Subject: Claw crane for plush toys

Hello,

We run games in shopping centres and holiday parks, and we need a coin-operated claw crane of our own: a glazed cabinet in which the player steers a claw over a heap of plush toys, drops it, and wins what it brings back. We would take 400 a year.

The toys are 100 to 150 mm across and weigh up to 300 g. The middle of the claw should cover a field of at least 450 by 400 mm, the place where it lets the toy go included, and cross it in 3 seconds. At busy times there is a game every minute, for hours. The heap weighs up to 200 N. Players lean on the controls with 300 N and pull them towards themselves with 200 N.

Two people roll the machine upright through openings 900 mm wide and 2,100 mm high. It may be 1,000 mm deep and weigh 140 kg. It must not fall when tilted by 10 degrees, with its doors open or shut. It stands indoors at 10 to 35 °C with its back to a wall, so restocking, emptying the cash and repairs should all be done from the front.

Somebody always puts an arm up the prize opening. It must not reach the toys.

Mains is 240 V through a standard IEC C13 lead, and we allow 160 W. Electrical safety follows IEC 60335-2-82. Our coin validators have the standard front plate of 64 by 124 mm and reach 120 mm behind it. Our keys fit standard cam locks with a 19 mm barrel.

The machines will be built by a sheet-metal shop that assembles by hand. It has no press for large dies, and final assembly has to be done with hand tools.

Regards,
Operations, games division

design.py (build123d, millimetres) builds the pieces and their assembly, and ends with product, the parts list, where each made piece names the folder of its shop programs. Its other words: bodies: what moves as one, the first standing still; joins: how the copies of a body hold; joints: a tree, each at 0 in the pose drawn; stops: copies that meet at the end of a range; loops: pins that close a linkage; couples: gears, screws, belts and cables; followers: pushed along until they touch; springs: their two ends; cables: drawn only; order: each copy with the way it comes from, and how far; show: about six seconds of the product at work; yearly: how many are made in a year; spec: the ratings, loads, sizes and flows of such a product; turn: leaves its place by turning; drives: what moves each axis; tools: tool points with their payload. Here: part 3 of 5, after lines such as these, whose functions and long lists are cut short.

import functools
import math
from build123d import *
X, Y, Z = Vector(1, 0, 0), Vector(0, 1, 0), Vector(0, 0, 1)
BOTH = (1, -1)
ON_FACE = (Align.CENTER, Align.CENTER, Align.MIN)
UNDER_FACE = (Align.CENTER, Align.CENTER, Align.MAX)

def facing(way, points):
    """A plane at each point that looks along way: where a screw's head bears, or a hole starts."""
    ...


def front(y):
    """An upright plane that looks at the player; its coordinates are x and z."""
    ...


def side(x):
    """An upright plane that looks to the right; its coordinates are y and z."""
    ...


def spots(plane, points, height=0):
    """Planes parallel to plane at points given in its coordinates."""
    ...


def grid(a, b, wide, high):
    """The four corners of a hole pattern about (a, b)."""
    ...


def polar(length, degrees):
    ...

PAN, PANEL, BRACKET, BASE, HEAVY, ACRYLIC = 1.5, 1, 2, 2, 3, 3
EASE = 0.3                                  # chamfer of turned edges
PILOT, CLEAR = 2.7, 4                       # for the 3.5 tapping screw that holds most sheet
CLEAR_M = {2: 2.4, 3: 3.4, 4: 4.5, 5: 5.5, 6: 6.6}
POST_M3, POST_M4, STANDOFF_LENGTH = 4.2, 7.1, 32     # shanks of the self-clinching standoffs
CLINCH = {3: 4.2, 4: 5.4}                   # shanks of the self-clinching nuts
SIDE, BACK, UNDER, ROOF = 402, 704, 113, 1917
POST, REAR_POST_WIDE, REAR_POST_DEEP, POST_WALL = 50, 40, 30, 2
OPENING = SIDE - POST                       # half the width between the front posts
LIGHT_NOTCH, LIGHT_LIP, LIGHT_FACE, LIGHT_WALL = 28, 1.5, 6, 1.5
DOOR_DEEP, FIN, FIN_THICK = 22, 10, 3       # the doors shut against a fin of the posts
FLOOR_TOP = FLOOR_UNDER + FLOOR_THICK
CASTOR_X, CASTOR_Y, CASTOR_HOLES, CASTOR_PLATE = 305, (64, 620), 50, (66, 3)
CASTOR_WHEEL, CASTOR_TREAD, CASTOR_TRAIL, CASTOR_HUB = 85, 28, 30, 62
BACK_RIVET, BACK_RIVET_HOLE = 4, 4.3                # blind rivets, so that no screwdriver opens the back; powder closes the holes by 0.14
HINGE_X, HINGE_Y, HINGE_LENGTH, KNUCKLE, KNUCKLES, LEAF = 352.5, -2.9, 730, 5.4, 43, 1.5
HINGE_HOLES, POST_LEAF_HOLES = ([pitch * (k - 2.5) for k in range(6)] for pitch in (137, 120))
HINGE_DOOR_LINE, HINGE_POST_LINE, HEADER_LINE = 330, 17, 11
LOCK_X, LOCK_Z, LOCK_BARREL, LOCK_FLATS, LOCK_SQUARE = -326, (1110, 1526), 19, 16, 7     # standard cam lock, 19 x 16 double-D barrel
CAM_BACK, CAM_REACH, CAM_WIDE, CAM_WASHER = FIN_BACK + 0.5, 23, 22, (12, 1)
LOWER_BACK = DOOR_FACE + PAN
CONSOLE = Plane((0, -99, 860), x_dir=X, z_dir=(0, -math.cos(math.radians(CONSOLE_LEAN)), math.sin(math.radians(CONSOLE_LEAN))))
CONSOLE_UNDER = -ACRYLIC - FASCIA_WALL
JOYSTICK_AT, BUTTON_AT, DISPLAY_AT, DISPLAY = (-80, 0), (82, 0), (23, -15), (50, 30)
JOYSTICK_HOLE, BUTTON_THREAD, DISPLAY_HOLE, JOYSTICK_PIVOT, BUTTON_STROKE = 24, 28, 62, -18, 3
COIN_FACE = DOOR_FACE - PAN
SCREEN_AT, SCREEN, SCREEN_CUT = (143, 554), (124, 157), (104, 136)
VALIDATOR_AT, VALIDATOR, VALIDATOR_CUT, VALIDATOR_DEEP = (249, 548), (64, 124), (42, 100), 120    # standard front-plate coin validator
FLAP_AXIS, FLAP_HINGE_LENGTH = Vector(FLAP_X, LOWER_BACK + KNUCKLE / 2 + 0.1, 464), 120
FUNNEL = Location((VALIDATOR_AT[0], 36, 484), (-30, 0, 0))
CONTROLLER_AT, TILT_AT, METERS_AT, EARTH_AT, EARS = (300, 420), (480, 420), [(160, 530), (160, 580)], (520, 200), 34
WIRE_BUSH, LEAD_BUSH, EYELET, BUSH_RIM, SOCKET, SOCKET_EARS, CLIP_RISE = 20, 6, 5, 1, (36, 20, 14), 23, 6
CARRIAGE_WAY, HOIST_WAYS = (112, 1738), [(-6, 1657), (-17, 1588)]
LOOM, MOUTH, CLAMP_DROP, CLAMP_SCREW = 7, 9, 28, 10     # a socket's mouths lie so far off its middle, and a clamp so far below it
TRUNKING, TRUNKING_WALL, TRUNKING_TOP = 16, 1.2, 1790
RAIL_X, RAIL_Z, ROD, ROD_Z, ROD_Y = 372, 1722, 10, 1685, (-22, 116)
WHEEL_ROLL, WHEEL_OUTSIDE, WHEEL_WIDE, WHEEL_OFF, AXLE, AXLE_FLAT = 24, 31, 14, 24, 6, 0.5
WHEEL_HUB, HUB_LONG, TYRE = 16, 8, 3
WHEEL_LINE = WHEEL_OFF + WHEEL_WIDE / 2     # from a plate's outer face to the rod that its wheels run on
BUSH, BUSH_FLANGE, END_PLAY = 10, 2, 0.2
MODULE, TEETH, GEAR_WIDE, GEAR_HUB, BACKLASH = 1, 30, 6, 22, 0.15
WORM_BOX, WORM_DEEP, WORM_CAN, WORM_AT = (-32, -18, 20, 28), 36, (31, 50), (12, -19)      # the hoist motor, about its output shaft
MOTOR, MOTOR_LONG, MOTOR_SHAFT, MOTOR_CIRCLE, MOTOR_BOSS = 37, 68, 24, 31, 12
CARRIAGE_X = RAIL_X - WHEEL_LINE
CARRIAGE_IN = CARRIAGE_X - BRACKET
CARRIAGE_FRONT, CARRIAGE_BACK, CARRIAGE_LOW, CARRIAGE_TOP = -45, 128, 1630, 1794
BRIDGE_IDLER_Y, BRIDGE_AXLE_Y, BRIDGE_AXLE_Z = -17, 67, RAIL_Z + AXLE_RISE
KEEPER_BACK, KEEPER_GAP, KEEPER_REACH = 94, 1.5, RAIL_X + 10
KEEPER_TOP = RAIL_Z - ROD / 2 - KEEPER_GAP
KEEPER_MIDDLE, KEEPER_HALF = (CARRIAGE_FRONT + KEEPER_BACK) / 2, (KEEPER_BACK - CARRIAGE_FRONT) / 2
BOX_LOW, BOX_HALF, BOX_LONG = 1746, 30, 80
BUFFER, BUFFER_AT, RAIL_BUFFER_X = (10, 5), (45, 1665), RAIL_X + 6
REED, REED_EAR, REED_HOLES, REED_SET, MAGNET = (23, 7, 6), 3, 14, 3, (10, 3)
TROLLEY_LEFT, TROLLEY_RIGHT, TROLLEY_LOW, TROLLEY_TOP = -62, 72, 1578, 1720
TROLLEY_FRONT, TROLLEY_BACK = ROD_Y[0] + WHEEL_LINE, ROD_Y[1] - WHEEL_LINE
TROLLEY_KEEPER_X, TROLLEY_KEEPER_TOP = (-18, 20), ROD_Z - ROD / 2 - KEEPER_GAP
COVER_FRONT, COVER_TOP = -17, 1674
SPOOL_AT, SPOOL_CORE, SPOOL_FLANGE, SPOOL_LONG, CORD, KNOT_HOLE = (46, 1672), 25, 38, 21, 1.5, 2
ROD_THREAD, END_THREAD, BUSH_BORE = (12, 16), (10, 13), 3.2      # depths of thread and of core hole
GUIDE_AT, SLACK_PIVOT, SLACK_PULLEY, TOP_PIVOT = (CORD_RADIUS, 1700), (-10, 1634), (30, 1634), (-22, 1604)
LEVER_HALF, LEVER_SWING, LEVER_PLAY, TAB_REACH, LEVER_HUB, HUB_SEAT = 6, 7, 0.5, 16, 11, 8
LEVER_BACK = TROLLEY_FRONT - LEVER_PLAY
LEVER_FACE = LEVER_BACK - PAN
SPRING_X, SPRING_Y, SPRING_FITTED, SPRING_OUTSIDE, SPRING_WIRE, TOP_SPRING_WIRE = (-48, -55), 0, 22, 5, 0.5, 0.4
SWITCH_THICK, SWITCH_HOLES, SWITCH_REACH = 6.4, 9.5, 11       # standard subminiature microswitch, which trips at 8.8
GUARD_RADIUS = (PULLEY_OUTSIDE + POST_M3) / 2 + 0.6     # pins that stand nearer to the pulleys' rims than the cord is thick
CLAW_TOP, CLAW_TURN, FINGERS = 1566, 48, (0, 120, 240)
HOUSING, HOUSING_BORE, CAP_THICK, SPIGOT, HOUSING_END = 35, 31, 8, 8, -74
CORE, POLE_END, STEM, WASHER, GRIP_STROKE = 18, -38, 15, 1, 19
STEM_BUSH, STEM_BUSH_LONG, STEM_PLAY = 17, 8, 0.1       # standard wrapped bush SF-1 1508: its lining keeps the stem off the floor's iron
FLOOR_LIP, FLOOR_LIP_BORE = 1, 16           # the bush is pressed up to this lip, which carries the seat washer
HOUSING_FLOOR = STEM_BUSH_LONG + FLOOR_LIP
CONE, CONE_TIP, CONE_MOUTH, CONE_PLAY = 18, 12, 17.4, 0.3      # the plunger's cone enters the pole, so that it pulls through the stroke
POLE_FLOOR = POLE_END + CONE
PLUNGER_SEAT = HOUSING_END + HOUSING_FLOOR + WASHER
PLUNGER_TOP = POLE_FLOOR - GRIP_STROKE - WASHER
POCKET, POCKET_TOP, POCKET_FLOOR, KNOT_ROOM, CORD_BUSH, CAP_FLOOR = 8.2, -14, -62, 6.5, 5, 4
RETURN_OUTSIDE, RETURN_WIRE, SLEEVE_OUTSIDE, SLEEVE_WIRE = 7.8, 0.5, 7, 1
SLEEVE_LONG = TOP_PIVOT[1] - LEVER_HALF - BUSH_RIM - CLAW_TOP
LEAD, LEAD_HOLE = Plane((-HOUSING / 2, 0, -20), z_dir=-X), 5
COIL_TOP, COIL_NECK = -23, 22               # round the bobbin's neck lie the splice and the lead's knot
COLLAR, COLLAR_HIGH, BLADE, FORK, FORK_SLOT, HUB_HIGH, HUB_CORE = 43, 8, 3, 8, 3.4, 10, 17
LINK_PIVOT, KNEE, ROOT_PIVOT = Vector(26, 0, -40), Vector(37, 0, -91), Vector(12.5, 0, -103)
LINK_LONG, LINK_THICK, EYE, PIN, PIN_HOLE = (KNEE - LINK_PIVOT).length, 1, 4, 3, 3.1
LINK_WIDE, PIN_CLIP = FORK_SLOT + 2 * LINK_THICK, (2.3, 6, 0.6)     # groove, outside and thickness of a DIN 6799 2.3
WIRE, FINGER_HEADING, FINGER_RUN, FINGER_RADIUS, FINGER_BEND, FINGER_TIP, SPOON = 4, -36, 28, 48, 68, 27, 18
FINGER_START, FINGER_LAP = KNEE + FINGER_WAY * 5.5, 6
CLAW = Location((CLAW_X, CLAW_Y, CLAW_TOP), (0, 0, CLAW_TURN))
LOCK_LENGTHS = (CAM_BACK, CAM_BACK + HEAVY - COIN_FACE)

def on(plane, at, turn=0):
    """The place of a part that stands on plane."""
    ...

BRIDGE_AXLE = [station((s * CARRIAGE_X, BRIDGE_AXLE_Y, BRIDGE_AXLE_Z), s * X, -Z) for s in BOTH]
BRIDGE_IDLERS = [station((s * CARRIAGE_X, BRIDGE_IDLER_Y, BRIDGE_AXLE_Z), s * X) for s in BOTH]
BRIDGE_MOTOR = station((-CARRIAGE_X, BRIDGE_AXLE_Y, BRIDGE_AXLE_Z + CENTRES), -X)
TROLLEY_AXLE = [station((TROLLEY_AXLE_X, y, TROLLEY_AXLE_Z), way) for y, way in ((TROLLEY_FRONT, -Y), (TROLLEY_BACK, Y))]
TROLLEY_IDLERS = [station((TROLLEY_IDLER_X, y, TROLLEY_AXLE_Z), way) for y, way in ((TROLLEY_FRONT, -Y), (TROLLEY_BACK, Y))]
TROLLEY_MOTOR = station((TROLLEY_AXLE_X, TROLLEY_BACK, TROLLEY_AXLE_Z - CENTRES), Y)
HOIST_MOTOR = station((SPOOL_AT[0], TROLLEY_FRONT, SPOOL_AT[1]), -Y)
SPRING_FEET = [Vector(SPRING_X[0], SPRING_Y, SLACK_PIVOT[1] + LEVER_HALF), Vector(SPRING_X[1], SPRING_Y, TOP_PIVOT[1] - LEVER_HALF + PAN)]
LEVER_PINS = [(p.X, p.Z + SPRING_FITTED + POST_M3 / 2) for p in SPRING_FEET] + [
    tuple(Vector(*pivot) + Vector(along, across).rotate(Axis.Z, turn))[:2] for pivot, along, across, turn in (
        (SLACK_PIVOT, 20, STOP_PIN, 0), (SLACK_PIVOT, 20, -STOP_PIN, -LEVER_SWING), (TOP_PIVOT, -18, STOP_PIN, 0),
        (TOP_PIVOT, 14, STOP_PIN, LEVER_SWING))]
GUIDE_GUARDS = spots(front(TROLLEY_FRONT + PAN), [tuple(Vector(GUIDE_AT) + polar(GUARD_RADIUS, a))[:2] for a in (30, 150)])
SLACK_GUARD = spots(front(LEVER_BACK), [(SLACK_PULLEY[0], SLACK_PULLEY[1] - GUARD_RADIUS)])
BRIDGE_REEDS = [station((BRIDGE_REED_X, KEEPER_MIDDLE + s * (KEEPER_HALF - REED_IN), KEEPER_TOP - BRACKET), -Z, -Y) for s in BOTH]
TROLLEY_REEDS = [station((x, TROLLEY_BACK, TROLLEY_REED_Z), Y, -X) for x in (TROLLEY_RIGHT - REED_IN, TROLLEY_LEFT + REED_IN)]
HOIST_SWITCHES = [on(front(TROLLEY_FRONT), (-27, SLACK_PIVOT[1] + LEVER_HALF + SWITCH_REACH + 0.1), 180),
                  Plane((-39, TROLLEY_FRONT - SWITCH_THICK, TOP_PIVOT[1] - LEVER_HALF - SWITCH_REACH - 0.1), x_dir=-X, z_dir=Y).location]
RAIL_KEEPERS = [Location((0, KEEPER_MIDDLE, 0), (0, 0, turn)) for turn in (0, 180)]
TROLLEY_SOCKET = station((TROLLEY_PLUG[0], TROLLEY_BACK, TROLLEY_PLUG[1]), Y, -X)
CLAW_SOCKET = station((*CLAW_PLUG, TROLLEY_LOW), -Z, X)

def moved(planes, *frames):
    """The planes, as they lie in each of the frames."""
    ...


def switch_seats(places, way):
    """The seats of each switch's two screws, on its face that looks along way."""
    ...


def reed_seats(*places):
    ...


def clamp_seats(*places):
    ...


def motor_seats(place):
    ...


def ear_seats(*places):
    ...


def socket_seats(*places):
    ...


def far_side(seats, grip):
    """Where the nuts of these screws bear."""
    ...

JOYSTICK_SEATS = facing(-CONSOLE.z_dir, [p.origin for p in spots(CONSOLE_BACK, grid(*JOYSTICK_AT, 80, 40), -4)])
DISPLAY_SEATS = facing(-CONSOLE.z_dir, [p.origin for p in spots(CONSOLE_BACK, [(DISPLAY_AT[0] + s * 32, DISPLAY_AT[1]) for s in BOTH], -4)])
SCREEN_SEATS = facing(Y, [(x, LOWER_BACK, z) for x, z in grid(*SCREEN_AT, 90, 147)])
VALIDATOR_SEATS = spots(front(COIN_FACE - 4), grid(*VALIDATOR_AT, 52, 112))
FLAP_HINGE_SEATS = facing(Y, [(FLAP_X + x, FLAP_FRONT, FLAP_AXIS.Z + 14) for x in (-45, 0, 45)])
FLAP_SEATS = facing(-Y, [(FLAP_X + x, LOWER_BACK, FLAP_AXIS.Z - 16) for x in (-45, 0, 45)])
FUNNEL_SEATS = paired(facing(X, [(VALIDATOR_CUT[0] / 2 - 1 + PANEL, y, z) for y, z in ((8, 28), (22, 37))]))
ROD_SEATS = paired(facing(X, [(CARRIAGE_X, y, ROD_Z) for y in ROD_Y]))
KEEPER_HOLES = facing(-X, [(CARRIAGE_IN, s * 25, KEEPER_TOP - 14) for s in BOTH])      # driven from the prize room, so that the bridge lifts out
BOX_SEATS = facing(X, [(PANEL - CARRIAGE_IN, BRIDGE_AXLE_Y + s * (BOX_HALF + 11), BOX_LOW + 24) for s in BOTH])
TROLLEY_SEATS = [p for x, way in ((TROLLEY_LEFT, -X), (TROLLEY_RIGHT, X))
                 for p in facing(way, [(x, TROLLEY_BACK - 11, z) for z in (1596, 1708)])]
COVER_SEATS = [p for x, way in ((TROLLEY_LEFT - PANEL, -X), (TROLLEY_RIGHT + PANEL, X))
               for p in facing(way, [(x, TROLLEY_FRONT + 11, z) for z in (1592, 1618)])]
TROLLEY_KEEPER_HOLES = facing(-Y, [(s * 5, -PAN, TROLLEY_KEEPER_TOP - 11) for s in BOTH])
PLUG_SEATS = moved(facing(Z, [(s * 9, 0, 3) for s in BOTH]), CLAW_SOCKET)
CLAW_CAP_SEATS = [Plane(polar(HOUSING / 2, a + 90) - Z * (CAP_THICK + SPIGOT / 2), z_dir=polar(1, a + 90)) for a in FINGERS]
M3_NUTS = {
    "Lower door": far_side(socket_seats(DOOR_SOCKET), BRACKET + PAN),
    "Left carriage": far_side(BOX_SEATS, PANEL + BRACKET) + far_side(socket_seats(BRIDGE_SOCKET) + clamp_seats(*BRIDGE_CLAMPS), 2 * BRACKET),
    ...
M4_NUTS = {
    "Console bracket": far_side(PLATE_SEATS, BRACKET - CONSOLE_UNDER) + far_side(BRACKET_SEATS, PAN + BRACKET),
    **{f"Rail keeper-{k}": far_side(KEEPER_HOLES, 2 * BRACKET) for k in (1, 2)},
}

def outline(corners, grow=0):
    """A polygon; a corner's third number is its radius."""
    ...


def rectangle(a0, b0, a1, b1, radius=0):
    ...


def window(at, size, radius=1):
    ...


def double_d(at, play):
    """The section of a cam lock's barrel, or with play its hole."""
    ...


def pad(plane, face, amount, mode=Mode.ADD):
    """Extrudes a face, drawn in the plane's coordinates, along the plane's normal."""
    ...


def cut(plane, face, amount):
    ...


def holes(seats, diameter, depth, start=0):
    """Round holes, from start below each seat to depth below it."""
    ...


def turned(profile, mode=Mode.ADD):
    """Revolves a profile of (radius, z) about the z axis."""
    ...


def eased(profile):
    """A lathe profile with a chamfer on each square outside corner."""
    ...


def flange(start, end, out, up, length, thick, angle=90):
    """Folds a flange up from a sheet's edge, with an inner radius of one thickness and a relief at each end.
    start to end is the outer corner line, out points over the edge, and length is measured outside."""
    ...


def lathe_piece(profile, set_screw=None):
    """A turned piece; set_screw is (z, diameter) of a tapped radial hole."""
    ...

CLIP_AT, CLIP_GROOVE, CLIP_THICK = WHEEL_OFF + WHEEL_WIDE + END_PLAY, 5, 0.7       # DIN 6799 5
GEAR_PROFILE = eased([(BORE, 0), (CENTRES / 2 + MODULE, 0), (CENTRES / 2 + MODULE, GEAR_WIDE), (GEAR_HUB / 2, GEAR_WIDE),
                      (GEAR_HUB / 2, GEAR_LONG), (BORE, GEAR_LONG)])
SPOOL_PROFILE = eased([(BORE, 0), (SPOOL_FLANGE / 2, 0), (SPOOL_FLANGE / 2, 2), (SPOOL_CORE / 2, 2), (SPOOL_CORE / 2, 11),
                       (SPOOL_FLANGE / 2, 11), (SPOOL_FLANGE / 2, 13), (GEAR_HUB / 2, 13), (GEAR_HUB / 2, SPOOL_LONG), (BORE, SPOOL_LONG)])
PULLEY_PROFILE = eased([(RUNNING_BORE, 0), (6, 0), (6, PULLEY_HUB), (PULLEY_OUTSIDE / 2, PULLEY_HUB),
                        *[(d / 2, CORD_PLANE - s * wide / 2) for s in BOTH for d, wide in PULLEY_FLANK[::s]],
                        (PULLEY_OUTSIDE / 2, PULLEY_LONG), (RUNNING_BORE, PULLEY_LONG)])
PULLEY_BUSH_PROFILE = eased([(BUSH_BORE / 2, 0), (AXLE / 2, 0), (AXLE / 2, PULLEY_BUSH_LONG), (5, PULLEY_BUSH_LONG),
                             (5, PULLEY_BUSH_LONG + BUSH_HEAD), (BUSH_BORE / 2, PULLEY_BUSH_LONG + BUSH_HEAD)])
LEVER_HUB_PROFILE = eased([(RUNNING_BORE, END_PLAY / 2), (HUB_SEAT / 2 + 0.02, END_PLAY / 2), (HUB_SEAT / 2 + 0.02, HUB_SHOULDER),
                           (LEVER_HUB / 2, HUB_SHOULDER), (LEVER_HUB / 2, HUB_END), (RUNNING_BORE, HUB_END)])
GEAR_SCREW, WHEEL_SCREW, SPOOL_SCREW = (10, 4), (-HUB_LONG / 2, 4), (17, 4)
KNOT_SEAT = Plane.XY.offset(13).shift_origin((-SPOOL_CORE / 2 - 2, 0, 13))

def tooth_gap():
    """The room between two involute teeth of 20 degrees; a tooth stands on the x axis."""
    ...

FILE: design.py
def make_spur_gear():
    gap = tooth_gap()
    with BuildPart() as gear:
        turned(GEAR_PROFILE)
        with BuildSketch():
            with PolarLocations(0, TEETH):
                add(gap)
        extrude(amount=GEAR_WIDE, dir=Z, mode=Mode.SUBTRACT)
        holes(facing(-X, [(0, 0, GEAR_SCREW[0])]), GEAR_SCREW[1], GEAR_HUB)
    return gear.part


def make_spool():
    with BuildPart() as spool:
        turned(SPOOL_PROFILE)
        holes(facing(-X, [(0, 0, SPOOL_SCREW[0])]), SPOOL_SCREW[1], GEAR_HUB)
        holes([KNOT_SEAT], KNOT_HOLE, 2)  # the cord's end is knotted behind this hole
    return spool.part


def make_cord_pulley():
    return lathe_piece(PULLEY_PROFILE)


def make_pulley_bush():
    return lathe_piece(PULLEY_BUSH_PROFILE)


def make_lever_hub():
    """Pressed into a lever, and long enough that the forces beside the lever can't cock it."""
    return lathe_piece(LEVER_HUB_PROFILE)


def motor_holes(place, thick):
    holes([Plane(place)], MOTOR_BOSS + 0.2, thick)
    holes(motor_seats(place), CLEAR_M[3], thick)


def carriage(hand):
    """An end plate of the bridge, with a lip folded out over its wheels. The left one carries the motor."""
    x, k = hand * CARRIAGE_IN, hand < 0
    corners = [(CARRIAGE_FRONT, CARRIAGE_TOP), (CARRIAGE_FRONT, ROD_Z - 15, 8), (CARRIAGE_FRONT + 60, CARRIAGE_LOW, 8),
               (CARRIAGE_BACK, CARRIAGE_LOW, 8), (CARRIAGE_BACK, CARRIAGE_TOP)]
    with BuildPart() as plate:
        pad(side(x), outline(corners), hand * BRACKET)
        flange((x, CARRIAGE_FRONT, CARRIAGE_TOP), (x, KEEPER_BACK, CARRIAGE_TOP), Z, hand * X, 42, BRACKET)
        holes([Plane(BRIDGE_AXLE[k])], BUSH, BRACKET)
        holes([Plane(BRIDGE_IDLERS[k])], CLEAR_M[4], BRACKET)
        holes(ROD_SEATS, CLEAR_M[5], BRACKET)
        holes(moved(KEEPER_HOLES, RAIL_KEEPERS[k]), CLEAR_M[4], BRACKET)
        if hand < 0:
            motor_holes(BRIDGE_MOTOR, BRACKET)
            holes(M3_NUTS["Left carriage"], CLINCH[3], BRACKET)
            holes(facing(X, [(x, *CARRIAGE_WAY)]), WIRE_BUSH, BRACKET)
    return plate.part


def make_right_carriage():
    return carriage(1)


def make_left_carriage():
    return carriage(-1)


def make_rail_keeper():
    """Passes under the rail so that the bridge can't lift off, and meets the bearers' buffers."""
    with BuildPart() as keeper:
        pad(Plane.XY.offset(KEEPER_TOP), rectangle(CARRIAGE_X, -KEEPER_HALF, KEEPER_REACH, KEEPER_HALF), -BRACKET)
        flange((CARRIAGE_X, -KEEPER_HALF, KEEPER_TOP), (CARRIAGE_X, KEEPER_HALF, KEEPER_TOP), -X, -Z, 22, BRACKET)
        holes(M4_NUTS["Rail keeper-1"], CLINCH[4], BRACKET)
        holes(moved(reed_seats(*BRIDGE_REEDS), RAIL_KEEPERS[1].inverse()), 2, REED_EAR + BRACKET)
    return keeper.part


def make_motor_box():
    x0, x1, high, inset = -CARRIAGE_IN, BOX_LONG - CARRIAGE_IN, 45, 2.5 * PANEL
    with BuildPart() as box:
        pad(Plane.XY.offset(BOX_LOW), rectangle(x0 + inset, BRIDGE_AXLE_Y - BOX_HALF, x1, BRIDGE_AXLE_Y + BOX_HALF), PANEL)
        flange((x1, BRIDGE_AXLE_Y - BOX_HALF + inset, BOX_LOW), (x1, BRIDGE_AXLE_Y + BOX_HALF - inset, BOX_LOW), X, Z, high, PANEL)
        for s in BOTH:
            y = BRIDGE_AXLE_Y + s * BOX_HALF
            flange((x0 + inset, y, BOX_LOW), (x1 - inset, y, BOX_LOW), s * Y, Z, high, PANEL)
            pad(front(y), rectangle(x0, BOX_LOW + 12, x0 + inset, BOX_LOW + high), s * PANEL)
            flange((x0, y - s * PANEL, BOX_LOW + 12), (x0, y - s * PANEL, BOX_LOW + high), -X, s * Y, 19, PANEL)
        holes(BOX_SEATS, CLEAR_M[3], PANEL)
    return box.part


def make_trolley_chassis():
    """The front plate that carries the hoist, with two side walls and a floor."""
    inset, deep, face = 2.5 * PAN, TROLLEY_BACK - TROLLEY_FRONT, front(TROLLEY_FRONT)
    with BuildPart() as chassis:
        pad(face, rectangle(TROLLEY_LEFT, TROLLEY_LOW, TROLLEY_RIGHT, TROLLEY_TOP), -PAN)
        for x, way in ((TROLLEY_LEFT, -X), (TROLLEY_RIGHT, X)):
            flange((x, TROLLEY_FRONT, TROLLEY_LOW + inset), (x, TROLLEY_FRONT, TROLLEY_TOP), way, Y, deep, PAN)
        flange((TROLLEY_LEFT + inset, TROLLEY_FRONT, TROLLEY_LOW), (TROLLEY_RIGHT - inset, TROLLEY_FRONT, TROLLEY_LOW), -Z, Y, deep, PAN)
        holes([Plane(TROLLEY_AXLE[0])], BUSH, PAN)
        holes([Plane(TROLLEY_IDLERS[0])], CLEAR_M[4], PAN)
        motor_holes(HOIST_MOTOR, PAN)
        holes(M3_NUTS["Trolley chassis"], CLINCH[3], PAN)
        holes(switch_seats(HOIST_SWITCHES, -Y), CLEAR_M[2], 8)
        holes(spots(face, LEVER_PINS) + far_side(GUIDE_GUARDS, 0), POST_M3, PAN)
        holes(spots(face, [(SLACK_PULLEY[0], SLACK_PULLEY[1] - 2.5)]), 13, PAN)  # room for the slack pulley's nut
        holes(spots(face, HOIST_WAYS) + [Plane(CLAW_SOCKET)], LEAD_BUSH, PAN)
        holes(TROLLEY_SEATS, CLEAR_M[3], PAN)
    return chassis.part


def make_trolley_back():
    left, right, low = TROLLEY_LEFT + PAN, TROLLEY_RIGHT - PAN, TROLLEY_LOW + 2
    with BuildPart() as back:
        pad(front(TROLLEY_BACK), rectangle(left, low, right, TROLLEY_TOP), PAN)
        for x, way in ((left, -X), (right, X)):
            flange((x, TROLLEY_BACK, low + 2), (x, TROLLEY_BACK, TROLLEY_TOP), way, -Y, 18, PAN)
        holes([Plane(TROLLEY_AXLE[1])], BUSH, PAN)
        holes([Plane(TROLLEY_IDLERS[1])], CLEAR_M[4], PAN)
        motor_holes(TROLLEY_MOTOR, PAN)
        holes(M3_NUTS["Trolley back"], CLINCH[3], PAN)
        holes(reed_seats(*TROLLEY_REEDS), CLEAR_M[2], REED_EAR + PAN)
        holes([Plane(TROLLEY_SOCKET)], 16, PAN)
    return back.part


def make_trolley_cover():
    left, right = TROLLEY_LEFT - PANEL, TROLLEY_RIGHT + PANEL
    with BuildPart() as cover:
        pad(front(COVER_FRONT), rectangle(left, TROLLEY_LOW, right, COVER_TOP), -PANEL)
        for x, way in ((left, -X), (right, X)):
            flange((x, COVER_FRONT, TROLLEY_LOW), (x, COVER_FRONT, COVER_TOP), way, Y, TROLLEY_FRONT + 18 - COVER_FRONT, PANEL)
        holes(COVER_SEATS, CLEAR_M[3], PANEL)
    return cover.part

def make_trolley_keeper():
    with BuildPart() as keeper:
        pad(Plane.XY.offset(TROLLEY_KEEPER_TOP), outline([(-10, 0), (-10, -WHEEL_LINE - 7, 3), (10, -WHEEL_LINE - 7, 3), (10, 0)]), -PAN)
        flange((-10, 0, TROLLEY_KEEPER_TOP), (10, 0, TROLLEY_KEEPER_TOP), Y, -Z, 16, PAN)
        holes(TROLLEY_KEEPER_HOLES, CLEAR_M[3], PAN)
    return keeper.part


def make_slack_lever():
    """The cord's pull holds its pulley up; when the claw lands, the spring swings its tab onto the bottom switch."""
    z, tail, x, lobe = SLACK_PIVOT[1], SPRING_X[0] - 4, SLACK_PULLEY[0], SLACK_PULLEY[1] - GUARD_RADIUS - LEVER_HALF
    with BuildPart() as lever:
        pad(front(LEVER_BACK), outline([(tail, z - LEVER_HALF, 3), (x - 7, z - LEVER_HALF, 3), (x - 7, lobe, 6), (x + 7, lobe, 6),
                                        (x + 7, z + LEVER_HALF, 5), (tail, z + LEVER_HALF)]), PAN)
        flange((tail, LEVER_BACK, z + LEVER_HALF), (tail + 22, LEVER_BACK, z + LEVER_HALF), Z, -Y, TAB_REACH - 3, PAN)
        holes(spots(front(LEVER_FACE), [SLACK_PIVOT]), HUB_SEAT, PAN)
        holes(far_side(SLACK_GUARD, 0), POST_M3, PAN)
        holes(M3_NUTS["Slack lever"], CLINCH[3], PAN)
        holes(facing(Z, [SPRING_FEET[0]]), 2, PAN)
    return lever.part


def make_top_lever():
    """The claw's spring sleeve lifts the tab round the cord, and the tail presses the top switch."""
    z, tail, nose = TOP_PIVOT[1], SPRING_X[1] - 4, 7
    with BuildPart() as lever:
        pad(front(LEVER_BACK), outline([(tail, z - LEVER_HALF), (nose, z - LEVER_HALF), (nose, z + LEVER_HALF, 3),
                                        (tail, z + LEVER_HALF, 3)]), PAN)
        for x0, x1 in ((tail, tail + 18), (-nose, nose)):
            flange((x0, LEVER_BACK, z - LEVER_HALF), (x1, LEVER_BACK, z - LEVER_HALF), -Z, -Y, TAB_REACH, PAN)
        holes(spots(front(LEVER_FACE), [TOP_PIVOT]), HUB_SEAT, PAN)
        holes(facing(-Z, [(0, 0, z - LEVER_HALF)]), EYELET, PAN)
        holes(facing(Z, [SPRING_FEET[1]]), 2, PAN)
    return lever.part


def spring(outside, wire, length):
    return lathe_piece([(outside / 2 - wire, 0), (outside / 2, 0), (outside / 2, length), (outside / 2 - wire, length)])


def make_lever_spring():
    return spring(SPRING_OUTSIDE, SPRING_WIRE, SPRING_FITTED)


def make_top_spring():
    return spring(SPRING_OUTSIDE, TOP_SPRING_WIRE, SPRING_FITTED)


# ---- Claw
FLOOR_IN, SPIGOT_END = HOUSING_END + HOUSING_FLOOR, -CAP_THICK - SPIGOT
HUB_TOP = ROOT_PIVOT.Z + HUB_HIGH / 2
HOUSING_PROFILE = [(STEM_BUSH / 2, HOUSING_END + EASE), (STEM_BUSH / 2 + EASE, HOUSING_END), (HOUSING / 2 - 1, HOUSING_END),
                   (HOUSING / 2, HOUSING_END + 1), (HOUSING / 2, -CAP_THICK), (HOUSING_BORE / 2 + 0.4, -CAP_THICK),
                   (HOUSING_BORE / 2, -CAP_THICK - 0.4), (HOUSING_BORE / 2, FLOOR_IN), (FLOOR_LIP_BORE / 2, FLOOR_IN),
                   (FLOOR_LIP_BORE / 2, FLOOR_IN - FLOOR_LIP), (STEM_BUSH / 2, FLOOR_IN - FLOOR_LIP)]
STEM_RADIUS = (STEM - STEM_PLAY) / 2
CLAW_CAP_PROFILE = eased([(CORD_BUSH / 2, 0), (HOUSING / 2 - 1.5, 0), (HOUSING / 2, -1.5), (HOUSING / 2, -CAP_THICK),
                          (HOUSING_BORE / 2 - 0.05, -CAP_THICK), (HOUSING_BORE / 2 - 0.05, SPIGOT_END + 0.5),
                    (HOUSING_BORE / 2 - 0.55, SPIGOT_END), (CORE / 2, SPIGOT_END), (CORE / 2, POLE_END), (CONE_MOUTH / 2, POLE_END),
                          (CONE_TIP / 2, POLE_FLOOR), (POCKET / 2, POLE_FLOOR), (POCKET / 2, POCKET_TOP),
                    (KNOT_ROOM / 2, POCKET_TOP), (KNOT_ROOM / 2, -CAP_FLOOR), (CORD_BUSH / 2, -CAP_FLOOR)])
PLUNGER_PROFILE = eased([(0, POCKET_FLOOR), (POCKET / 2, POCKET_FLOOR), (POCKET / 2, PLUNGER_TOP), (CONE_TIP / 2 - CONE_PLAY, PLUNGER_TOP),
                         (CONE_MOUTH / 2 - CONE_PLAY, PLUNGER_TOP - CONE), (CORE / 2, PLUNGER_TOP - CONE - 0.5), (CORE / 2, PLUNGER_SEAT),
                         (STEM_RADIUS, PLUNGER_SEAT), (STEM_RADIUS, HUB_TOP + 0.5), (STEM_RADIUS - 0.5, HUB_TOP), (0, HUB_TOP)])
CORD_BUSH_PROFILE = eased([(KNOT_HOLE / 2, -6), (KNOT_ROOM / 2 - 0.1, -6), (KNOT_ROOM / 2 - 0.1, -CAP_FLOOR),
                           (CORD_BUSH / 2 + 0.04, -CAP_FLOOR), (CORD_BUSH / 2 + 0.04, 6), (KNOT_HOLE / 2, 6)])
COLLAR_BORE = HOUSING + 0.1
LOWER_COLLAR_PROFILE = eased([(COLLAR_BORE / 2, -COLLAR_HIGH / 2), (COLLAR / 2, -COLLAR_HIGH / 2), (COLLAR / 2, COLLAR_HIGH / 2),
                              (COLLAR_BORE / 2, COLLAR_HIGH / 2)])
LUG_HOLES = [Plane(polar(LINK_PIVOT.X, a) + polar(BLADE / 2, a + 90), z_dir=polar(1, a + 90)) for a in FINGERS]
FORK_HOLES = [Plane(polar(ROOT_PIVOT.X, a) + polar(FORK / 2, a + 90), z_dir=polar(1, a + 90)) for a in FINGERS]
COLLARS = [CLAW * Location((0, 0, z), (0, 0, turn)) for z, turn in ((LINK_PIVOT.Z, 0), (HOUSING_END + 1 + COLLAR_HIGH / 2, 0))]
COLLAR_SCREW = Plane(polar(COLLAR / 2, 60), z_dir=polar(1, 60))


def make_coil_housing():
    with BuildPart() as housing:
        turned(HOUSING_PROFILE)
        holes(CLAW_CAP_SEATS, CLEAR_M[3], 3)
        holes([LEAD], LEAD_HOLE, 3)
    return housing.part


def make_claw_cap():
    """Closes the coil housing and reaches into the coil as its fixed pole."""
    with BuildPart() as cap:
        turned(CLAW_CAP_PROFILE)
        holes(CLAW_CAP_SEATS, 3, 8)
        holes(CLAW_CAP_SEATS, 2.5, 10)
    return cap.part


def make_plunger():
    with BuildPart() as plunger:
        turned(PLUNGER_PROFILE)
        for diameter, depth in zip((4, 3.3), END_THREAD):
            holes(facing(-Z, [(0, 0, HUB_TOP)]), diameter, depth)
    return plunger.part


def make_cord_bush():  # the cord is knotted under it
    return lathe_piece(CORD_BUSH_PROFILE)


def make_return_spring():
    return spring(RETURN_OUTSIDE, RETURN_WIRE, POCKET_TOP - POCKET_FLOOR)


def make_spring_sleeve():
    return spring(SLEEVE_OUTSIDE, SLEEVE_WIRE, SLEEVE_LONG)


def star(core, arm, reach, blend):
    """A disc with an arm for each finger."""
    with BuildSketch() as sketch:
        Circle(core / 2)
        with PolarLocations(reach / 2, len(FINGERS)):
            Rectangle(reach, arm)
        fillet(sketch.vertices().filter_by(lambda v: abs(Vector(v).length - core / 2) < 0.01 and abs(v.Y) > 0.01), blend)
    return sketch.sketch.face()


def collar_outline():
    return star(COLLAR, BLADE, LINK_PIVOT.X + EYE, 1.6)


def hub_outline():
    return star(HUB_CORE, FORK, ROOT_PIVOT.X + EYE, 3.5)


def make_link_collar():
    with BuildPart() as collar:
        pad(Plane.XY.offset(-COLLAR_HIGH / 2), collar_outline(), COLLAR_HIGH)
        Hole(COLLAR_BORE / 2)
        holes(LUG_HOLES, PIN_HOLE, BLADE)
        holes([COLLAR_SCREW], 3, 6)
    return collar.part


def make_lower_collar():
    with BuildPart() as collar:
        turned(LOWER_COLLAR_PROFILE)
        holes([COLLAR_SCREW], 3, 6)
    return collar.part


FORK_ROOT = ROOT_PIVOT.X - EYE - 0.5        # centre of each slot's round end


def make_finger_hub():
    with BuildPart() as hub:
        pad(Plane.XY.offset(-HUB_HIGH / 2), hub_outline(), HUB_HIGH)
        with BuildSketch():
            with PolarLocations(FORK_ROOT + 10, len(FINGERS)):
                SlotCenterToCenter(20, FORK_SLOT)
        extrude(amount=HUB_HIGH, both=True, mode=Mode.SUBTRACT)
        Hole(CLEAR_M[4] / 2)
        holes(FORK_HOLES, PIN_HOLE, FORK)
    return hub.part


def make_claw_link():
    """A channel from the collar to a finger's knee; its web looks outward and stops short of both eyes."""
    half, clear = FORK_SLOT / 2, 9
    with BuildPart() as link:
        for s in BOTH:
            pad(front(s * half), rectangle(-EYE + 0.5, -EYE + 0.5, LINK_LONG + EYE - 0.5, EYE - 0.5, EYE - 0.6), -s * LINK_THICK)
        web = EYE - 0.5
        with BuildSketch(side(clear)):
            with Locations((0, web)):
                RectangleRounded(2 * (half + LINK_THICK), 4 * LINK_THICK + 2, 2 * LINK_THICK)
                RectangleRounded(2 * half, 2 * LINK_THICK + 2, LINK_THICK, mode=Mode.SUBTRACT)
                Rectangle(10, 10, align=(Align.CENTER, Align.MAX), mode=Mode.SUBTRACT)
        extrude(amount=LINK_LONG - 2 * clear)
        holes(facing(Y, [(x, half + LINK_THICK, 0) for x in (0, LINK_LONG)]), PIN_HOLE, 2 * (half + LINK_THICK))
    return link.part


def make_finger_root():
    """The lever from the hub to the knee, with a notch in which the finger is welded."""
    root, knee, start = ((p.X, p.Z) for p in (ROOT_PIVOT, KNEE, FINGER_START))
    with BuildPart() as blade:
        with BuildSketch(front(BLADE / 2)):
            SlotCenterPoint((Vector(root) + Vector(knee)) / 2, knee, 2 * EYE)
            with Locations(Location(knee, FINGER_HEADING)):
                Rectangle((FINGER_START - KNEE).length + FINGER_LAP, 2 * EYE, align=(Align.MIN, Align.CENTER))
            with Locations(Location(start, FINGER_HEADING)):
                Rectangle(FINGER_LAP + 1, WIRE + 0.1, align=(Align.MIN, Align.CENTER), mode=Mode.SUBTRACT)
            with Locations(root, knee):
                Circle(PIN_HOLE / 2, mode=Mode.SUBTRACT)
        extrude(amount=BLADE)
    return blade.part


def make_finger():
    """Bent wire with a spoon tip; it starts along x and bends toward -z."""
    thick, wide, blend = 0.4 * WIRE, 1.96 * WIRE, 1.2 * WIRE
    with BuildPart() as finger:
        with BuildLine(Plane.XZ) as path:
            run = Line((0, 0), (FINGER_RUN, 0))
            bow = JernArc(run @ 1, run % 1, FINGER_RADIUS, -FINGER_BEND)
            PolarLine(bow @ 1, FINGER_TIP - SPOON - blend, -FINGER_BEND)
        with BuildSketch(Plane.YZ):
            Circle(WIRE / 2)
        sweep(path=path.wire())
        neck = Plane(path.wire() @ 1, x_dir=Y, z_dir=path.wire() % 1)
        with BuildSketch(neck):
            Circle(WIRE / 2)
        with BuildSketch(neck.offset(blend)) as spoon:
            SlotOverall(wide, thick)
        loft(ruled=True)
        extrude(spoon.sketch, SPOON)
    return finger.part


# ---- Standard parts
PAN_HEADS = {2: (4, 1.6), 3.5: (6.6, 2.9), 4.2: (8, 3.5), 5.5: (10.4, 4.6)}
BUTTON_HEADS = {3: (5.7, 1.65, 2), 4: (7.6, 2.2, 2.5), 5: (9.5, 2.75, 3)}
NUTS = {"ISO4032 M2": (2, 4, 1.6), "ISO10511 M4": (4, 7, 5), "ISO10511 M3": (3, 5.5, 4), "ISO7040 M6": (6, 10, 7)}


def hexagon(across, height, mode=Mode.ADD, at=0):
    with BuildSketch() as sketch:
        RegularPolygon(across / 2, 6, major_radius=False)
    pad(Plane.XY.offset(at), sketch.sketch.face(), height, mode)


@functools.cache
def standard(name):
    """A screw, nut or standoff by its catalogue name."""
    kind, size = name.split()
    d, length = (float(v) for v in (size.lstrip("M") + "x0").split("x")[:2])
    shank = [(0, -length), (d * 0.38, -length), (d / 2, d * 0.12 - length), (d / 2, 0)]
    with BuildPart() as part:
        if kind in ("TAPPING", "ISO7045"):
            head, high = PAN_HEADS[d]
            point = [(0, -length), (d * 0.1, -length), (d / 2, d * 0.8 - length), (d / 2, 0)]
            turned((point if kind == "TAPPING" else shank) + [(head / 2, 0), (head / 2, high * 0.55), (head * 0.32, high), (0, high)])
            with Locations(*[Location((0, 0, high), (0, 0, a)) for a in (0, 90)]):
                Box(head * 0.52, head * 0.13, high * 0.55, align=UNDER_FACE, mode=Mode.SUBTRACT)
        elif kind == "ISO7380":
            head, high, key = BUTTON_HEADS[d]
            turned(shank + [(head / 2, 0), (head / 2, high * 0.2), (head * 0.36, high * 0.72), (head * 0.22, high), (0, high)])
            hexagon(key, -high * 0.6, Mode.SUBTRACT, high)
        elif kind == "ISO4017":
            turned(shank + [(0, 0)])
            hexagon(10, 4)
        elif kind == "ISO4026":
            turned(shank + [(0, 0)])
            hexagon(d / 2, -d * 0.45, Mode.SUBTRACT)
        elif kind == "STANDOFF":
            turned([(d / 2, 0), ({3: POST_M3, 4: POST_M4}[d] / 2, 0), ({3: POST_M3, 4: POST_M4}[d] / 2, length), (d / 2, length)])
        elif kind == "CLINCH":
            body, high = {3: (6.3, 1.5), 4: (7.9, 2)}[d]
            turned([(d / 2, -0.9), (CLINCH[d] / 2, -0.9), (CLINCH[d] / 2, 0), (body / 2, 0), (body / 2, high), (d / 2, high)])
        elif kind == "STUD":
            Cylinder(d / 2, length, align=ON_FACE)
        else:
            hexagon(*NUTS[name][1:])
            Hole(d / 2)
    return part.part


def e_clip(groove, outside, thick):
    with BuildPart() as clip:
        Cylinder(outside / 2, thick, align=ON_FACE)
        Hole(groove / 2)
        cut(Plane.XY, outline([(0, -0.41 * groove), (outside, -0.54 * groove), (outside, 0.54 * groove), (0, 0.41 * groove)]), thick)
    return clip.part


def make_e_clip():
    return e_clip(CLIP_GROOVE, 11, CLIP_THICK)


def make_pin_clip():
    return e_clip(*PIN_CLIP)


def grooved_pin(grip):
    """A headed pin whose clip leaves END_PLAY, so that nothing clamps the pivot."""
    r, root, near = PIN / 2 - 0.01, PIN_CLIP[0] / 2, -grip - END_PLAY
    far = near - PIN_CLIP[2] - 0.05
    return lathe_piece([(0, 1), (r + 0.6, 1), (r + 1, 0.6), (r + 1, 0), (r, 0), (r, near), (root, near), (root, far), (r, far),
                        (r, far - 0.7), (r - EASE, far - 1), (0, far - 1)])


def make_hub_pin():
    return grooved_pin(FORK)


def make_link_pin():
    return grooved_pin(LINK_WIDE)


def make_back_rivet():  # as set
    r, grip = BACK_RIVET / 2, PAN + POST_WALL
    return lathe_piece([(1.1, 1.3), (r, 1.2), (2 * r, 0.4), (2 * r, 0), (r, 0), (r, -grip), (r + 0.8, -grip), (r + 0.8, -grip - 2),
                        (r, -grip - 3), (1.1, -grip - 3)])


def make_switch_magnet():
    return lathe_piece(eased([(0, 0), (MAGNET[0] / 2, 0), (MAGNET[0] / 2, MAGNET[1]), (0, MAGNET[1])]))


def make_tyre():
    with BuildPart() as ring:
        Torus((WHEEL_ROLL - TYRE) / 2, TYRE / 2)
    return ring.part


def washer(bore, outside, thick):
    return lathe_piece([(bore / 2, 0), (outside / 2, 0), (outside / 2, thick), (bore / 2, thick)])


def make_seat_washer():
    return washer(STEM + 0.2, CORE, WASHER)


def make_stem_bush():
    r = STEM_BUSH / 2 + 0.02
    return lathe_piece([(STEM / 2, 0), (r - EASE, 0), (r, 0.6), (r, STEM_BUSH_LONG - 0.6), (r - EASE, STEM_BUSH_LONG), (STEM / 2, STEM_BUSH_LONG)])


def make_pole_washer():
    return washer(POCKET, CONE_TIP - 0.5, WASHER)


def make_cam_washer():
    return washer(4.3, *CAM_WASHER)


def make_lead_boot():
    r = LEAD_HOLE / 2 - 0.05
    return lathe_piece([(1.25, -2), (r, -2), (r, 0), (r + 1, 0), (r + 1, 1), (r - 0.5, 4), (1.25, 4)])


def make_buffer():
    return lathe_piece([(0, 0), (BUFFER[0] / 2, 0), (BUFFER[0] / 2, -BUFFER[1], 1.5), (0, -BUFFER[1])])


def make_axle_bush():
    r = AXLE / 2 + 0.03
    return lathe_piece([(r, EASE - 4), (r + EASE, -4), (BUSH / 2 - 0.3, -4), (BUSH / 2 + 0.02, -3.5), (BUSH / 2 + 0.02, 0), (7, 0),
                        (7, BUSH_FLANGE), (r + EASE, BUSH_FLANGE), (r, BUSH_FLANGE - EASE)])


# ---- Bought units, modelled by their outsides
def make_gearmotor():
    with BuildPart() as motor:
        turned([(AXLE / 2 + 0.03, 3), (MOTOR_BOSS / 2, 3), (MOTOR_BOSS / 2, 0), (MOTOR / 2, 0), (MOTOR / 2, -24), (17.5, -24),
                (17.5, 4 - MOTOR_LONG, 2), (5, 4 - MOTOR_LONG), (5, -MOTOR_LONG), (0, -MOTOR_LONG), (0, -10), (AXLE / 2 + 0.03, -10)])
        holes(motor_seats(Location()), 3, 6)
        with Locations(*[(0, s * 12, 4 - MOTOR_LONG) for s in BOTH]):
            Box(3, 0.6, 4, align=UNDER_FACE)
    return motor.part


def make_gearmotor_shaft():
    with BuildPart() as shaft:
        turned([(0, -9.9), (AXLE / 2, -9.9), (AXLE / 2, MOTOR_SHAFT - 0.5), (AXLE / 2 - 0.5, MOTOR_SHAFT), (0, MOTOR_SHAFT)])
        with Locations((AXLE - AXLE_FLAT, 0, 8)):
            Box(AXLE, AXLE, MOTOR_SHAFT, align=ON_FACE, mode=Mode.SUBTRACT)
    return shaft.part


def make_hoist_motor():
    """A worm gearbox with its motor hanging below."""
    with BuildPart() as motor:
        pad(Plane.XY, rectangle(*WORM_BOX, 4), -WORM_DEEP)
        Cylinder(MOTOR_BOSS / 2, 3, align=ON_FACE)
        with Locations(Location((WORM_BOX[0] + 4, *WORM_AT), (0, -90, 0))):
            Cylinder(WORM_CAN[0] / 2, WORM_CAN[1] + 4, align=ON_FACE)
        holes(facing(Z, [(0, 0, 3)]), AXLE + 0.06, 13)
        holes(motor_seats(Location()), 3, 6)
    return motor.part


def make_hoist_motor_shaft():
    return make_gearmotor_shaft()


def make_reed_switch():
    """The reed lies along x, with a screw flange beside it."""
    long, wide, high = REED
    with BuildPart() as switch:
        Box(long, wide, high, align=ON_FACE)
        pad(Plane.XY, window((0, -wide / 2), (long, 2 * wide)), REED_EAR)
        holes(reed_seats(Location()), 2.2, REED_EAR)
    return switch.part


def make_microswitch():
    with BuildPart() as switch:
        pad(Plane.XY, rectangle(-10, -2.9, 10, 7.3), SWITCH_THICK)
        with Locations(*[(x, -4.9, SWITCH_THICK / 2) for x in (-8, 0, 8)]):
            Box(0.6, 4, 3)
        holes(facing(-Z, [(s * SWITCH_HOLES / 2, 0, 0) for s in BOTH]), 2.2, SWITCH_THICK)
    return switch.part


def make_switch_leaf():
    with BuildPart() as leaf:
        pad(Plane.XY.offset(1.4), outline([(-9, 7.3), (-7, 7.3), (9, SWITCH_REACH - 0.3), (10, SWITCH_REACH - 0.3), (10, SWITCH_REACH),
                                           (8.9, SWITCH_REACH), (-7, 7.6), (-9, 7.6)]), 3.6)
    return leaf.part


def make_claw_coil():
    """Its bobbin is centred on the pole and guides the plunger's head."""
    inside, outside = CORE / 2 + 0.1, HOUSING_BORE / 2 - 0.2
    return lathe_piece([(inside, FLOOR_IN), (outside, FLOOR_IN), (outside, COIL_TOP), (COIL_NECK / 2, COIL_TOP),
                        (COIL_NECK / 2, SPIGOT_END), (inside, SPIGOT_END)])


def make_claw_socket():
    with BuildPart() as socket:
        Box(26, 10, 3, align=ON_FACE)
        Box(10, 10, 9, align=ON_FACE)
        cut(Plane.XY.offset(9), window((0, 0), (7, 6), 0), -5)
        holes(moved(PLUG_SEATS, CLAW_SOCKET.inverse()), CLEAR_M[3], 3)
    return socket.part


def make_loom_socket():
    """Two keyed sockets in one edge; its wires leave through the back and the other edges."""
    with BuildPart() as socket:
        pad(Plane.XY, window((0, 0), (2 * SOCKET_EARS + 9, 10), 3), BRACKET)
        pad(Plane.XY, window((0, 0), SOCKET[:2]), SOCKET[2])
        for s in BOTH:
            cut(front(-SOCKET[1] / 2), window((s * MOUTH, CLIP_RISE), (14, 9), 0), -5)
        holes(socket_seats(Location()), CLEAR_M[3], BRACKET)
    return socket.part


def bushing(hole, bore, grip, rim):
    """A snap bushing: two fingers, each with a barb, spring out behind a wall no thicker than grip."""
    r, catch, finger = hole / 2 - 0.05, -grip - 0.1, min(4, hole / 3)
    with BuildPart() as bush:
        turned([(bore / 2, catch - 3), (r - 0.3, catch - 3), (r + 0.45, catch), (bore / 2, catch)])
        Box(2 * hole, finger, 4 * grip + 8, mode=Mode.INTERSECT)
        turned([(bore / 2, catch - 3), (r - 0.3, catch - 3), (r, catch - 2), (r, 0), (r + rim, 0), (r + rim, rim), (bore / 2, rim)])
        with Locations(*[(0, s * (finger + 0.5) / 2, catch - 3) for s in BOTH]):
            Box(2 * hole, 0.5, 5, align=ON_FACE, mode=Mode.SUBTRACT)
    return bush.part


def make_wire_bush():
    return bushing(WIRE_BUSH, 16, BRACKET, 1.5)


def make_lead_bush():
    return bushing(LEAD_BUSH, 4.4, BRACKET, BUSH_RIM)


def make_post_bush():
    return bushing(LEAD_BUSH, 4.4, POST - LIGHT_NOTCH + PANEL, 1.5)


def make_cord_eyelet():
    r, bore = EYELET / 2, KNOT_HOLE / 2
    return lathe_piece([(bore, -3, 0.6), (r - 0.03, -3), (r - 0.03, 0), (r + BUSH_RIM, 0), (r + BUSH_RIM, BUSH_RIM), (bore, BUSH_RIM, 0.6)])


def make_loom_clamp():
    """A P-clip; the loom runs along y."""
    with BuildPart() as clamp:
        pad(Plane.XY, rectangle(0, -5, CLAMP_SCREW + 5, 5), BRACKET)
        with Locations(Location((0, 0, CLIP_RISE), (90, 0, 0))):
            Cylinder(CLIP_RISE - 0.5, 10)
            Cylinder(LOOM / 2, 10, mode=Mode.SUBTRACT)
        holes(clamp_seats(Location()), CLEAR_M[3], BRACKET)
    return clamp.part


def make_trunking():  # drawn in one with its snap-on lid
    with BuildPart() as duct:
        with BuildSketch():
            RectangleRounded(TRUNKING, TRUNKING, 1.5)
            offset(amount=-TRUNKING_WALL, mode=Mode.SUBTRACT)
        extrude(amount=TRUNKING_TOP - FLOOR_TOP)
    return duct.part


def make_cable_clip():
    with BuildPart() as clip:
        Box(20, 20, 1.5, align=ON_FACE)
        with Locations(Location((0, 0, CLIP_RISE), (0, 90, 0))):
            Cylinder(5.2, 8)
            Cylinder(3.8, 8, mode=Mode.SUBTRACT)
    return clip.part


def knuckles(length, count, odd, web):
    """Every other knuckle of a hinge along z, each with the web that joins it to its leaf."""
    pitch = length / count
    with BuildSketch() as section:
        Circle(KNUCKLE / 2)
        add(web)
        if odd:
            Circle(1.3, mode=Mode.SUBTRACT)
    for k in range(odd, count, 2):
        pad(Plane.XY.offset(pitch * k - length / 2 + 0.15), section.sketch.face(), pitch - 0.3)
    if not odd:
        Cylinder(1.25, length - 0.3)


def make_post_leaf():
    x = HINGE_X - OPENING
    with BuildPart() as leaf:
        pad(Plane.XY.offset(-HINGE_LENGTH / 2), rectangle(x, 0.2 - HINGE_Y, x + LEAF, DOOR_DEEP - 1 - HINGE_Y), HINGE_LENGTH)
        knuckles(HINGE_LENGTH, KNUCKLES, 0, rectangle(x, 1.5, x + LEAF, 0.2 - HINGE_Y))
        holes(facing(X, [(x + LEAF, HINGE_POST_LINE - HINGE_Y, z) for z in POST_LEAF_HOLES]), CLEAR, LEAF)
    return leaf.part


def make_door_leaf():
    edge = KNUCKLE / 2 + 0.3
    with BuildPart() as leaf:
        pad(Plane.XY.offset(-HINGE_LENGTH / 2), rectangle(edge, -HINGE_Y - LEAF, 31, -HINGE_Y), HINGE_LENGTH)
        knuckles(HINGE_LENGTH, KNUCKLES, 1, rectangle(1.5, -HINGE_Y - LEAF, edge, -HINGE_Y - 0.4))
        holes(facing(Y, [(HINGE_X - HINGE_DOOR_LINE, -HINGE_Y, z) for z in HINGE_HOLES]), CLEAR, LEAF)
    return leaf.part


FLAP_HINGE = Plane(FLAP_AXIS, x_dir=-Z, z_dir=X).location


def flap_leaf(way, seats, hole):
    y = LOWER_BACK - FLAP_AXIS.Y
    with BuildPart() as leaf:
        pad(Plane.XY.offset(-FLAP_HINGE_LENGTH / 2), rectangle(way * 3.2, y, way * 23, y + LEAF), FLAP_HINGE_LENGTH)
        knuckles(FLAP_HINGE_LENGTH, 7, way > 0, rectangle(way * 1.5, y + 0.4, way * 3.2, y + LEAF))
        holes(moved(seats, FLAP_HINGE.inverse()), hole, 6)
    return leaf.part


def make_flap_hinge_leaf():
    return flap_leaf(-1, FLAP_HINGE_SEATS, CLEAR)


def make_flap_leaf():
    return flap_leaf(1, FLAP_SEATS, CLEAR_M[3])


def lock_body(length):
    """z = 0 is the cam's front face; the bezel bears on the door at z = length."""
    with BuildPart() as body:
        pad(Plane.XY.offset(0.2), double_d((0, 0), 0), length - 0.2)
        Hole(6.05)
        turned([(7.05, length), (11.5, length), (11.5, length + 1), (9, length + 4), (7.05, length + 4)])
    return body.part


def lock_plug(length):
    with BuildPart() as plug:
        turned([(0, 0), (6, 0), (6, length + 0.05), (7, length + 0.05), (7, length + 4), (0, length + 4)])
        Box(LOCK_SQUARE, LOCK_SQUARE, HEAVY - 0.1, align=UNDER_FACE)
        holes(facing(-Z, [(0, 0, -HEAVY)]), 4, 12)
        cut(Plane.XY.offset(length + 4), window((0, 0), (2, 8), 0), -6)
    return plug.part


def make_door_lock():
    return lock_body(LOCK_LENGTHS[0])


def make_door_lock_plug():
    return lock_plug(LOCK_LENGTHS[0])


def make_lower_lock():
    return lock_body(LOCK_LENGTHS[1])


def make_lower_lock_plug():
    return lock_plug(LOCK_LENGTHS[1])


def ring_nut(thread, across, high):
    with BuildPart() as nut:
        hexagon(across, -high)
        Hole(thread / 2)
    return nut.part


def make_lock_nut():
    return ring_nut(LOCK_BARREL, 22, 2.8)


def make_castor_plate():
    with BuildPart() as plate:
        pad(Plane.XY.offset(UNDER), window((0, 0), (CASTOR_PLATE[0],) * 2, 7), -CASTOR_PLATE[1])
        turned([(0, UNDER - 3), (24, UNDER - 3), (24, UNDER - 11), (6, UNDER - 11), (6, UNDER - 15.2), (10, UNDER - 15.2), (10, UNDER - 18),
                (0, UNDER - 18)])
        holes(facing(Z, [(*p, UNDER) for p in grid(0, 0, CASTOR_HOLES, CASTOR_HOLES)]), CLEAR_M[6], CASTOR_PLATE[1])
    return plate.part


def make_castor_fork():
    top, axle, half = UNDER - 11.1, CASTOR_WHEEL / 2, CASTOR_TREAD / 2 + 2
    cheek = outline([(-18, top), (-18, top - 14, 6), (CASTOR_TRAIL - 8, axle - 12, 8), (CASTOR_TRAIL + 11, axle - 12, 9),
                     (CASTOR_TRAIL + 6, top - 16, 10), (20, top)])
    with BuildPart() as fork:
        turned([(6.1, top), (25, top), (25, top - 4), (6.1, top - 4)])
        for s in BOTH:
            pad(front(s * half), cheek, -s * 2.5)
        pad(front(half), outline([(34, 93), (66, 93), (74, 98), (74, 100.5), (65, 95.5), (34, 95.5)]), 2 * half)
        pad(front(half + 2.5), rectangle(30, 84, 38, 95.5), 2.5)
        pad(front(-half), rectangle(30, 84, 38, 95.5), 2.5)
        with Locations(Location((CASTOR_TRAIL, 0, axle), (90, 0, 0))):
            Cylinder(4, 2 * half + 5)
            with Locations(*[(0, 0, s * (half + 4)) for s in BOTH]):
                Cylinder(6, 3)
    return fork.part


def make_castor_wheel():
    r, half = CASTOR_HUB / 2, CASTOR_TREAD / 2
    return lathe_piece([(4.05, -half - 1.8), (9, -half - 1.8), (12, -half), (r, 1.5 - half), (r, half - 1.5), (12, half), (9, half + 1.8),
                        (4.05, half + 1.8)])


def make_castor_tyre():
    r, half = CASTOR_WHEEL / 2, CASTOR_TREAD / 2
    return lathe_piece([(CASTOR_HUB / 2, -half), (r, -half, 6), (r, half, 6), (CASTOR_HUB / 2, half)])


def make_joystick_base():
    """z = 0 is the console's face; four microswitches stand round the lever."""
    top = CONSOLE_UNDER - BRACKET
    with BuildPart() as base:
        pad(Plane.XY.offset(top), window((0, 0), (95, 56), 5), -4)
        pad(Plane.XY.offset(top), window((0, 0), (60, 56), 3), -20)
        with Locations((0, 0, top - 20)):
            with PolarLocations(21, 4):
                Box(16, 24, 10, align=UNDER_FACE)
        with Locations((0, 0, JOYSTICK_PIVOT)):
            Sphere(9.05, mode=Mode.SUBTRACT)
        for s in BOTH:
            turned([(0, JOYSTICK_PIVOT), (5.05, JOYSTICK_PIVOT), (5.05 + 22 * math.tan(math.radians(7)), JOYSTICK_PIVOT + s * 22),
                    (0, JOYSTICK_PIVOT + s * 22)], Mode.SUBTRACT)
        holes(moved(JOYSTICK_SEATS, on(CONSOLE, JOYSTICK_AT).inverse()), CLEAR_M[3], 4)
    return base.part


def make_joystick_lever():
    with BuildPart() as lever:
        turned([(0, -38), (5, -38), (5, 36), (3, 36), (3, 45), (0, 45)])
        with Locations((0, 0, JOYSTICK_PIVOT)):
            Sphere(9)
    return lever.part


def make_joystick_knob():
    with BuildPart() as knob:
        with BuildSketch(Plane.XZ):
            with BuildLine():
                Polyline((0, 76), (0, 47), (3, 47), (3, 36), (8, 36), (14.5, 58))
                TangentArc((14.5, 58), (0, 76), tangent=(6.5, 22))
            make_face()
        revolve(axis=Axis.Z)
    return knob.part


def make_dust_washer():
    return lathe_piece([(8.5, 0), (28, 0), (28, 1.5), (14, 3), (8.5, 3)])


def make_button_body():
    r = BUTTON_THREAD / 2
    return lathe_piece([(0, -42), (9, -42), (9, -24), (r, -24), (r, 0), (25, 0), (25, 8, 3), (19.5, 8), (19.5, 7), (20.6, 7), (20.6, 1),
                        (5.1, 1), (5.1, -20), (0, -20)])


def make_button_cap():
    with BuildPart() as cap:
        with BuildSketch(Plane.XZ):
            with BuildLine():
                Polyline((0, 16), (0, -15), (5, -15), (5, 1 + BUTTON_STROKE), (20.4, 1 + BUTTON_STROKE), (20.4, 7), (19.3, 7), (19.3, 11))
                RadiusArc((19.3, 11), (0, 16), -40)
            make_face()
        revolve(axis=Axis.Z)
    return cap.part


def make_button_nut():
    return ring_nut(BUTTON_THREAD, 34, 6)


def make_display():
    """Two seven-segment digits."""
    back = CONSOLE_UNDER - BRACKET
    with BuildPart() as display:
        pad(Plane.XY.offset(back), window((0, 0), (73, 36), 2), -4)
        pad(Plane.XY.offset(back), window((0, 0), (DISPLAY[0] - 1, DISPLAY[1] - 1)), -back)
        with BuildSketch():
            with GridLocations(19, 0, 2, 1):
                with GridLocations(0, 10, 1, 3):
                    Rectangle(8, 2)
                with GridLocations(11, 10, 2, 2):
                    Rectangle(2, 7.5)
        extrude(amount=-0.3, mode=Mode.SUBTRACT)
        holes(moved(DISPLAY_SEATS, on(CONSOLE, DISPLAY_AT).inverse()), CLEAR_M[3], 4)
    return display.part


def make_screen():
    with BuildPart() as screen:
        pad(Plane.XY, window((0, 0), SCREEN, 3), 8)
        chamfer(screen.faces().sort_by(Axis.Z)[-1].edges(), 1)
        pad(Plane.XY, window((0, 0), (SCREEN_CUT[0] - 1, SCREEN_CUT[1] - 1)), -30)
        cut(Plane.XY.offset(8), window((0, 0), (94, 118)), -4)
        holes(moved(SCREEN_SEATS, on(front(COIN_FACE), SCREEN_AT).inverse()), 3, 9.5)
    return screen.part

def make_coin_validator():
    place = on(front(COIN_FACE), VALIDATOR_AT)
    with BuildPart() as validator:
        pad(Plane.XY, window((0, 0), VALIDATOR, 4), 4)
        pad(Plane.XY, window((0, 0), (VALIDATOR_CUT[0] - 2, VALIDATOR_CUT[1] - 2)), -VALIDATOR_DEEP)
        with Locations((0, 34, 4)):  # coin entry
            Cone(23, 19, 8, align=ON_FACE)
        with Locations((0, -8, 4)):  # reject button
            Box(14, 26, 9, align=ON_FACE)
        with Locations((0, -46, 4)):  # return cup
            Box(20, 24, 16, align=ON_FACE)
        cut(Plane.XY.offset(12), window((0, 34), (3.2, 31), 0), -30)
        cut(Plane.XY.offset(17), window((0, -40), (6, 30), 0), -13)
        cut(Plane.XY.offset(-55), window((0, -40), (4, 20), 0), -36)
        holes(moved(VALIDATOR_SEATS, place.inverse()), CLEAR_M[4], 4)
        holes(moved(FUNNEL_SEATS, place.inverse() * FUNNEL), 3, 8)
    return validator.part


def make_speaker():
    with BuildPart() as speaker:
        pad(Plane.XY, window((0, 0), (78, 78), 10), BRACKET)
        turned([(0, 0), (35, 0), (35, 6), (20, 22), (26, 22), (26, 38), (0, 38)])
        turned([(0, 0), (33, 0), (10, 15), (0, 11)], Mode.SUBTRACT)
        holes(facing(-Z, [(*p, 0) for p in grid(0, 0, 62, 62)]), CLEAR, BRACKET)
    return speaker.part


def eared(size, plug=(12, 8)):
    """A cased unit with two fixing ears and a keyed socket."""
    with BuildPart() as unit:
        pad(Plane.XY, window((0, 0), (2 * EARS + 12, 16), 4), BRACKET)
        pad(Plane.XY, window((0, 0), size[:2], 2), size[2])
        cut(Plane.XY.offset(size[2]), window((0, 0), plug, 0), -5)
        holes(ear_seats(Location()), CLEAR, BRACKET)
    return unit.part


def make_led_controller():
    return eared((54, 70, 22), (30, 8))


def make_tilt_switch():
    return eared((24, 50, 20))


def make_meter():
    return eared((48, 26, 40), (32, 9))
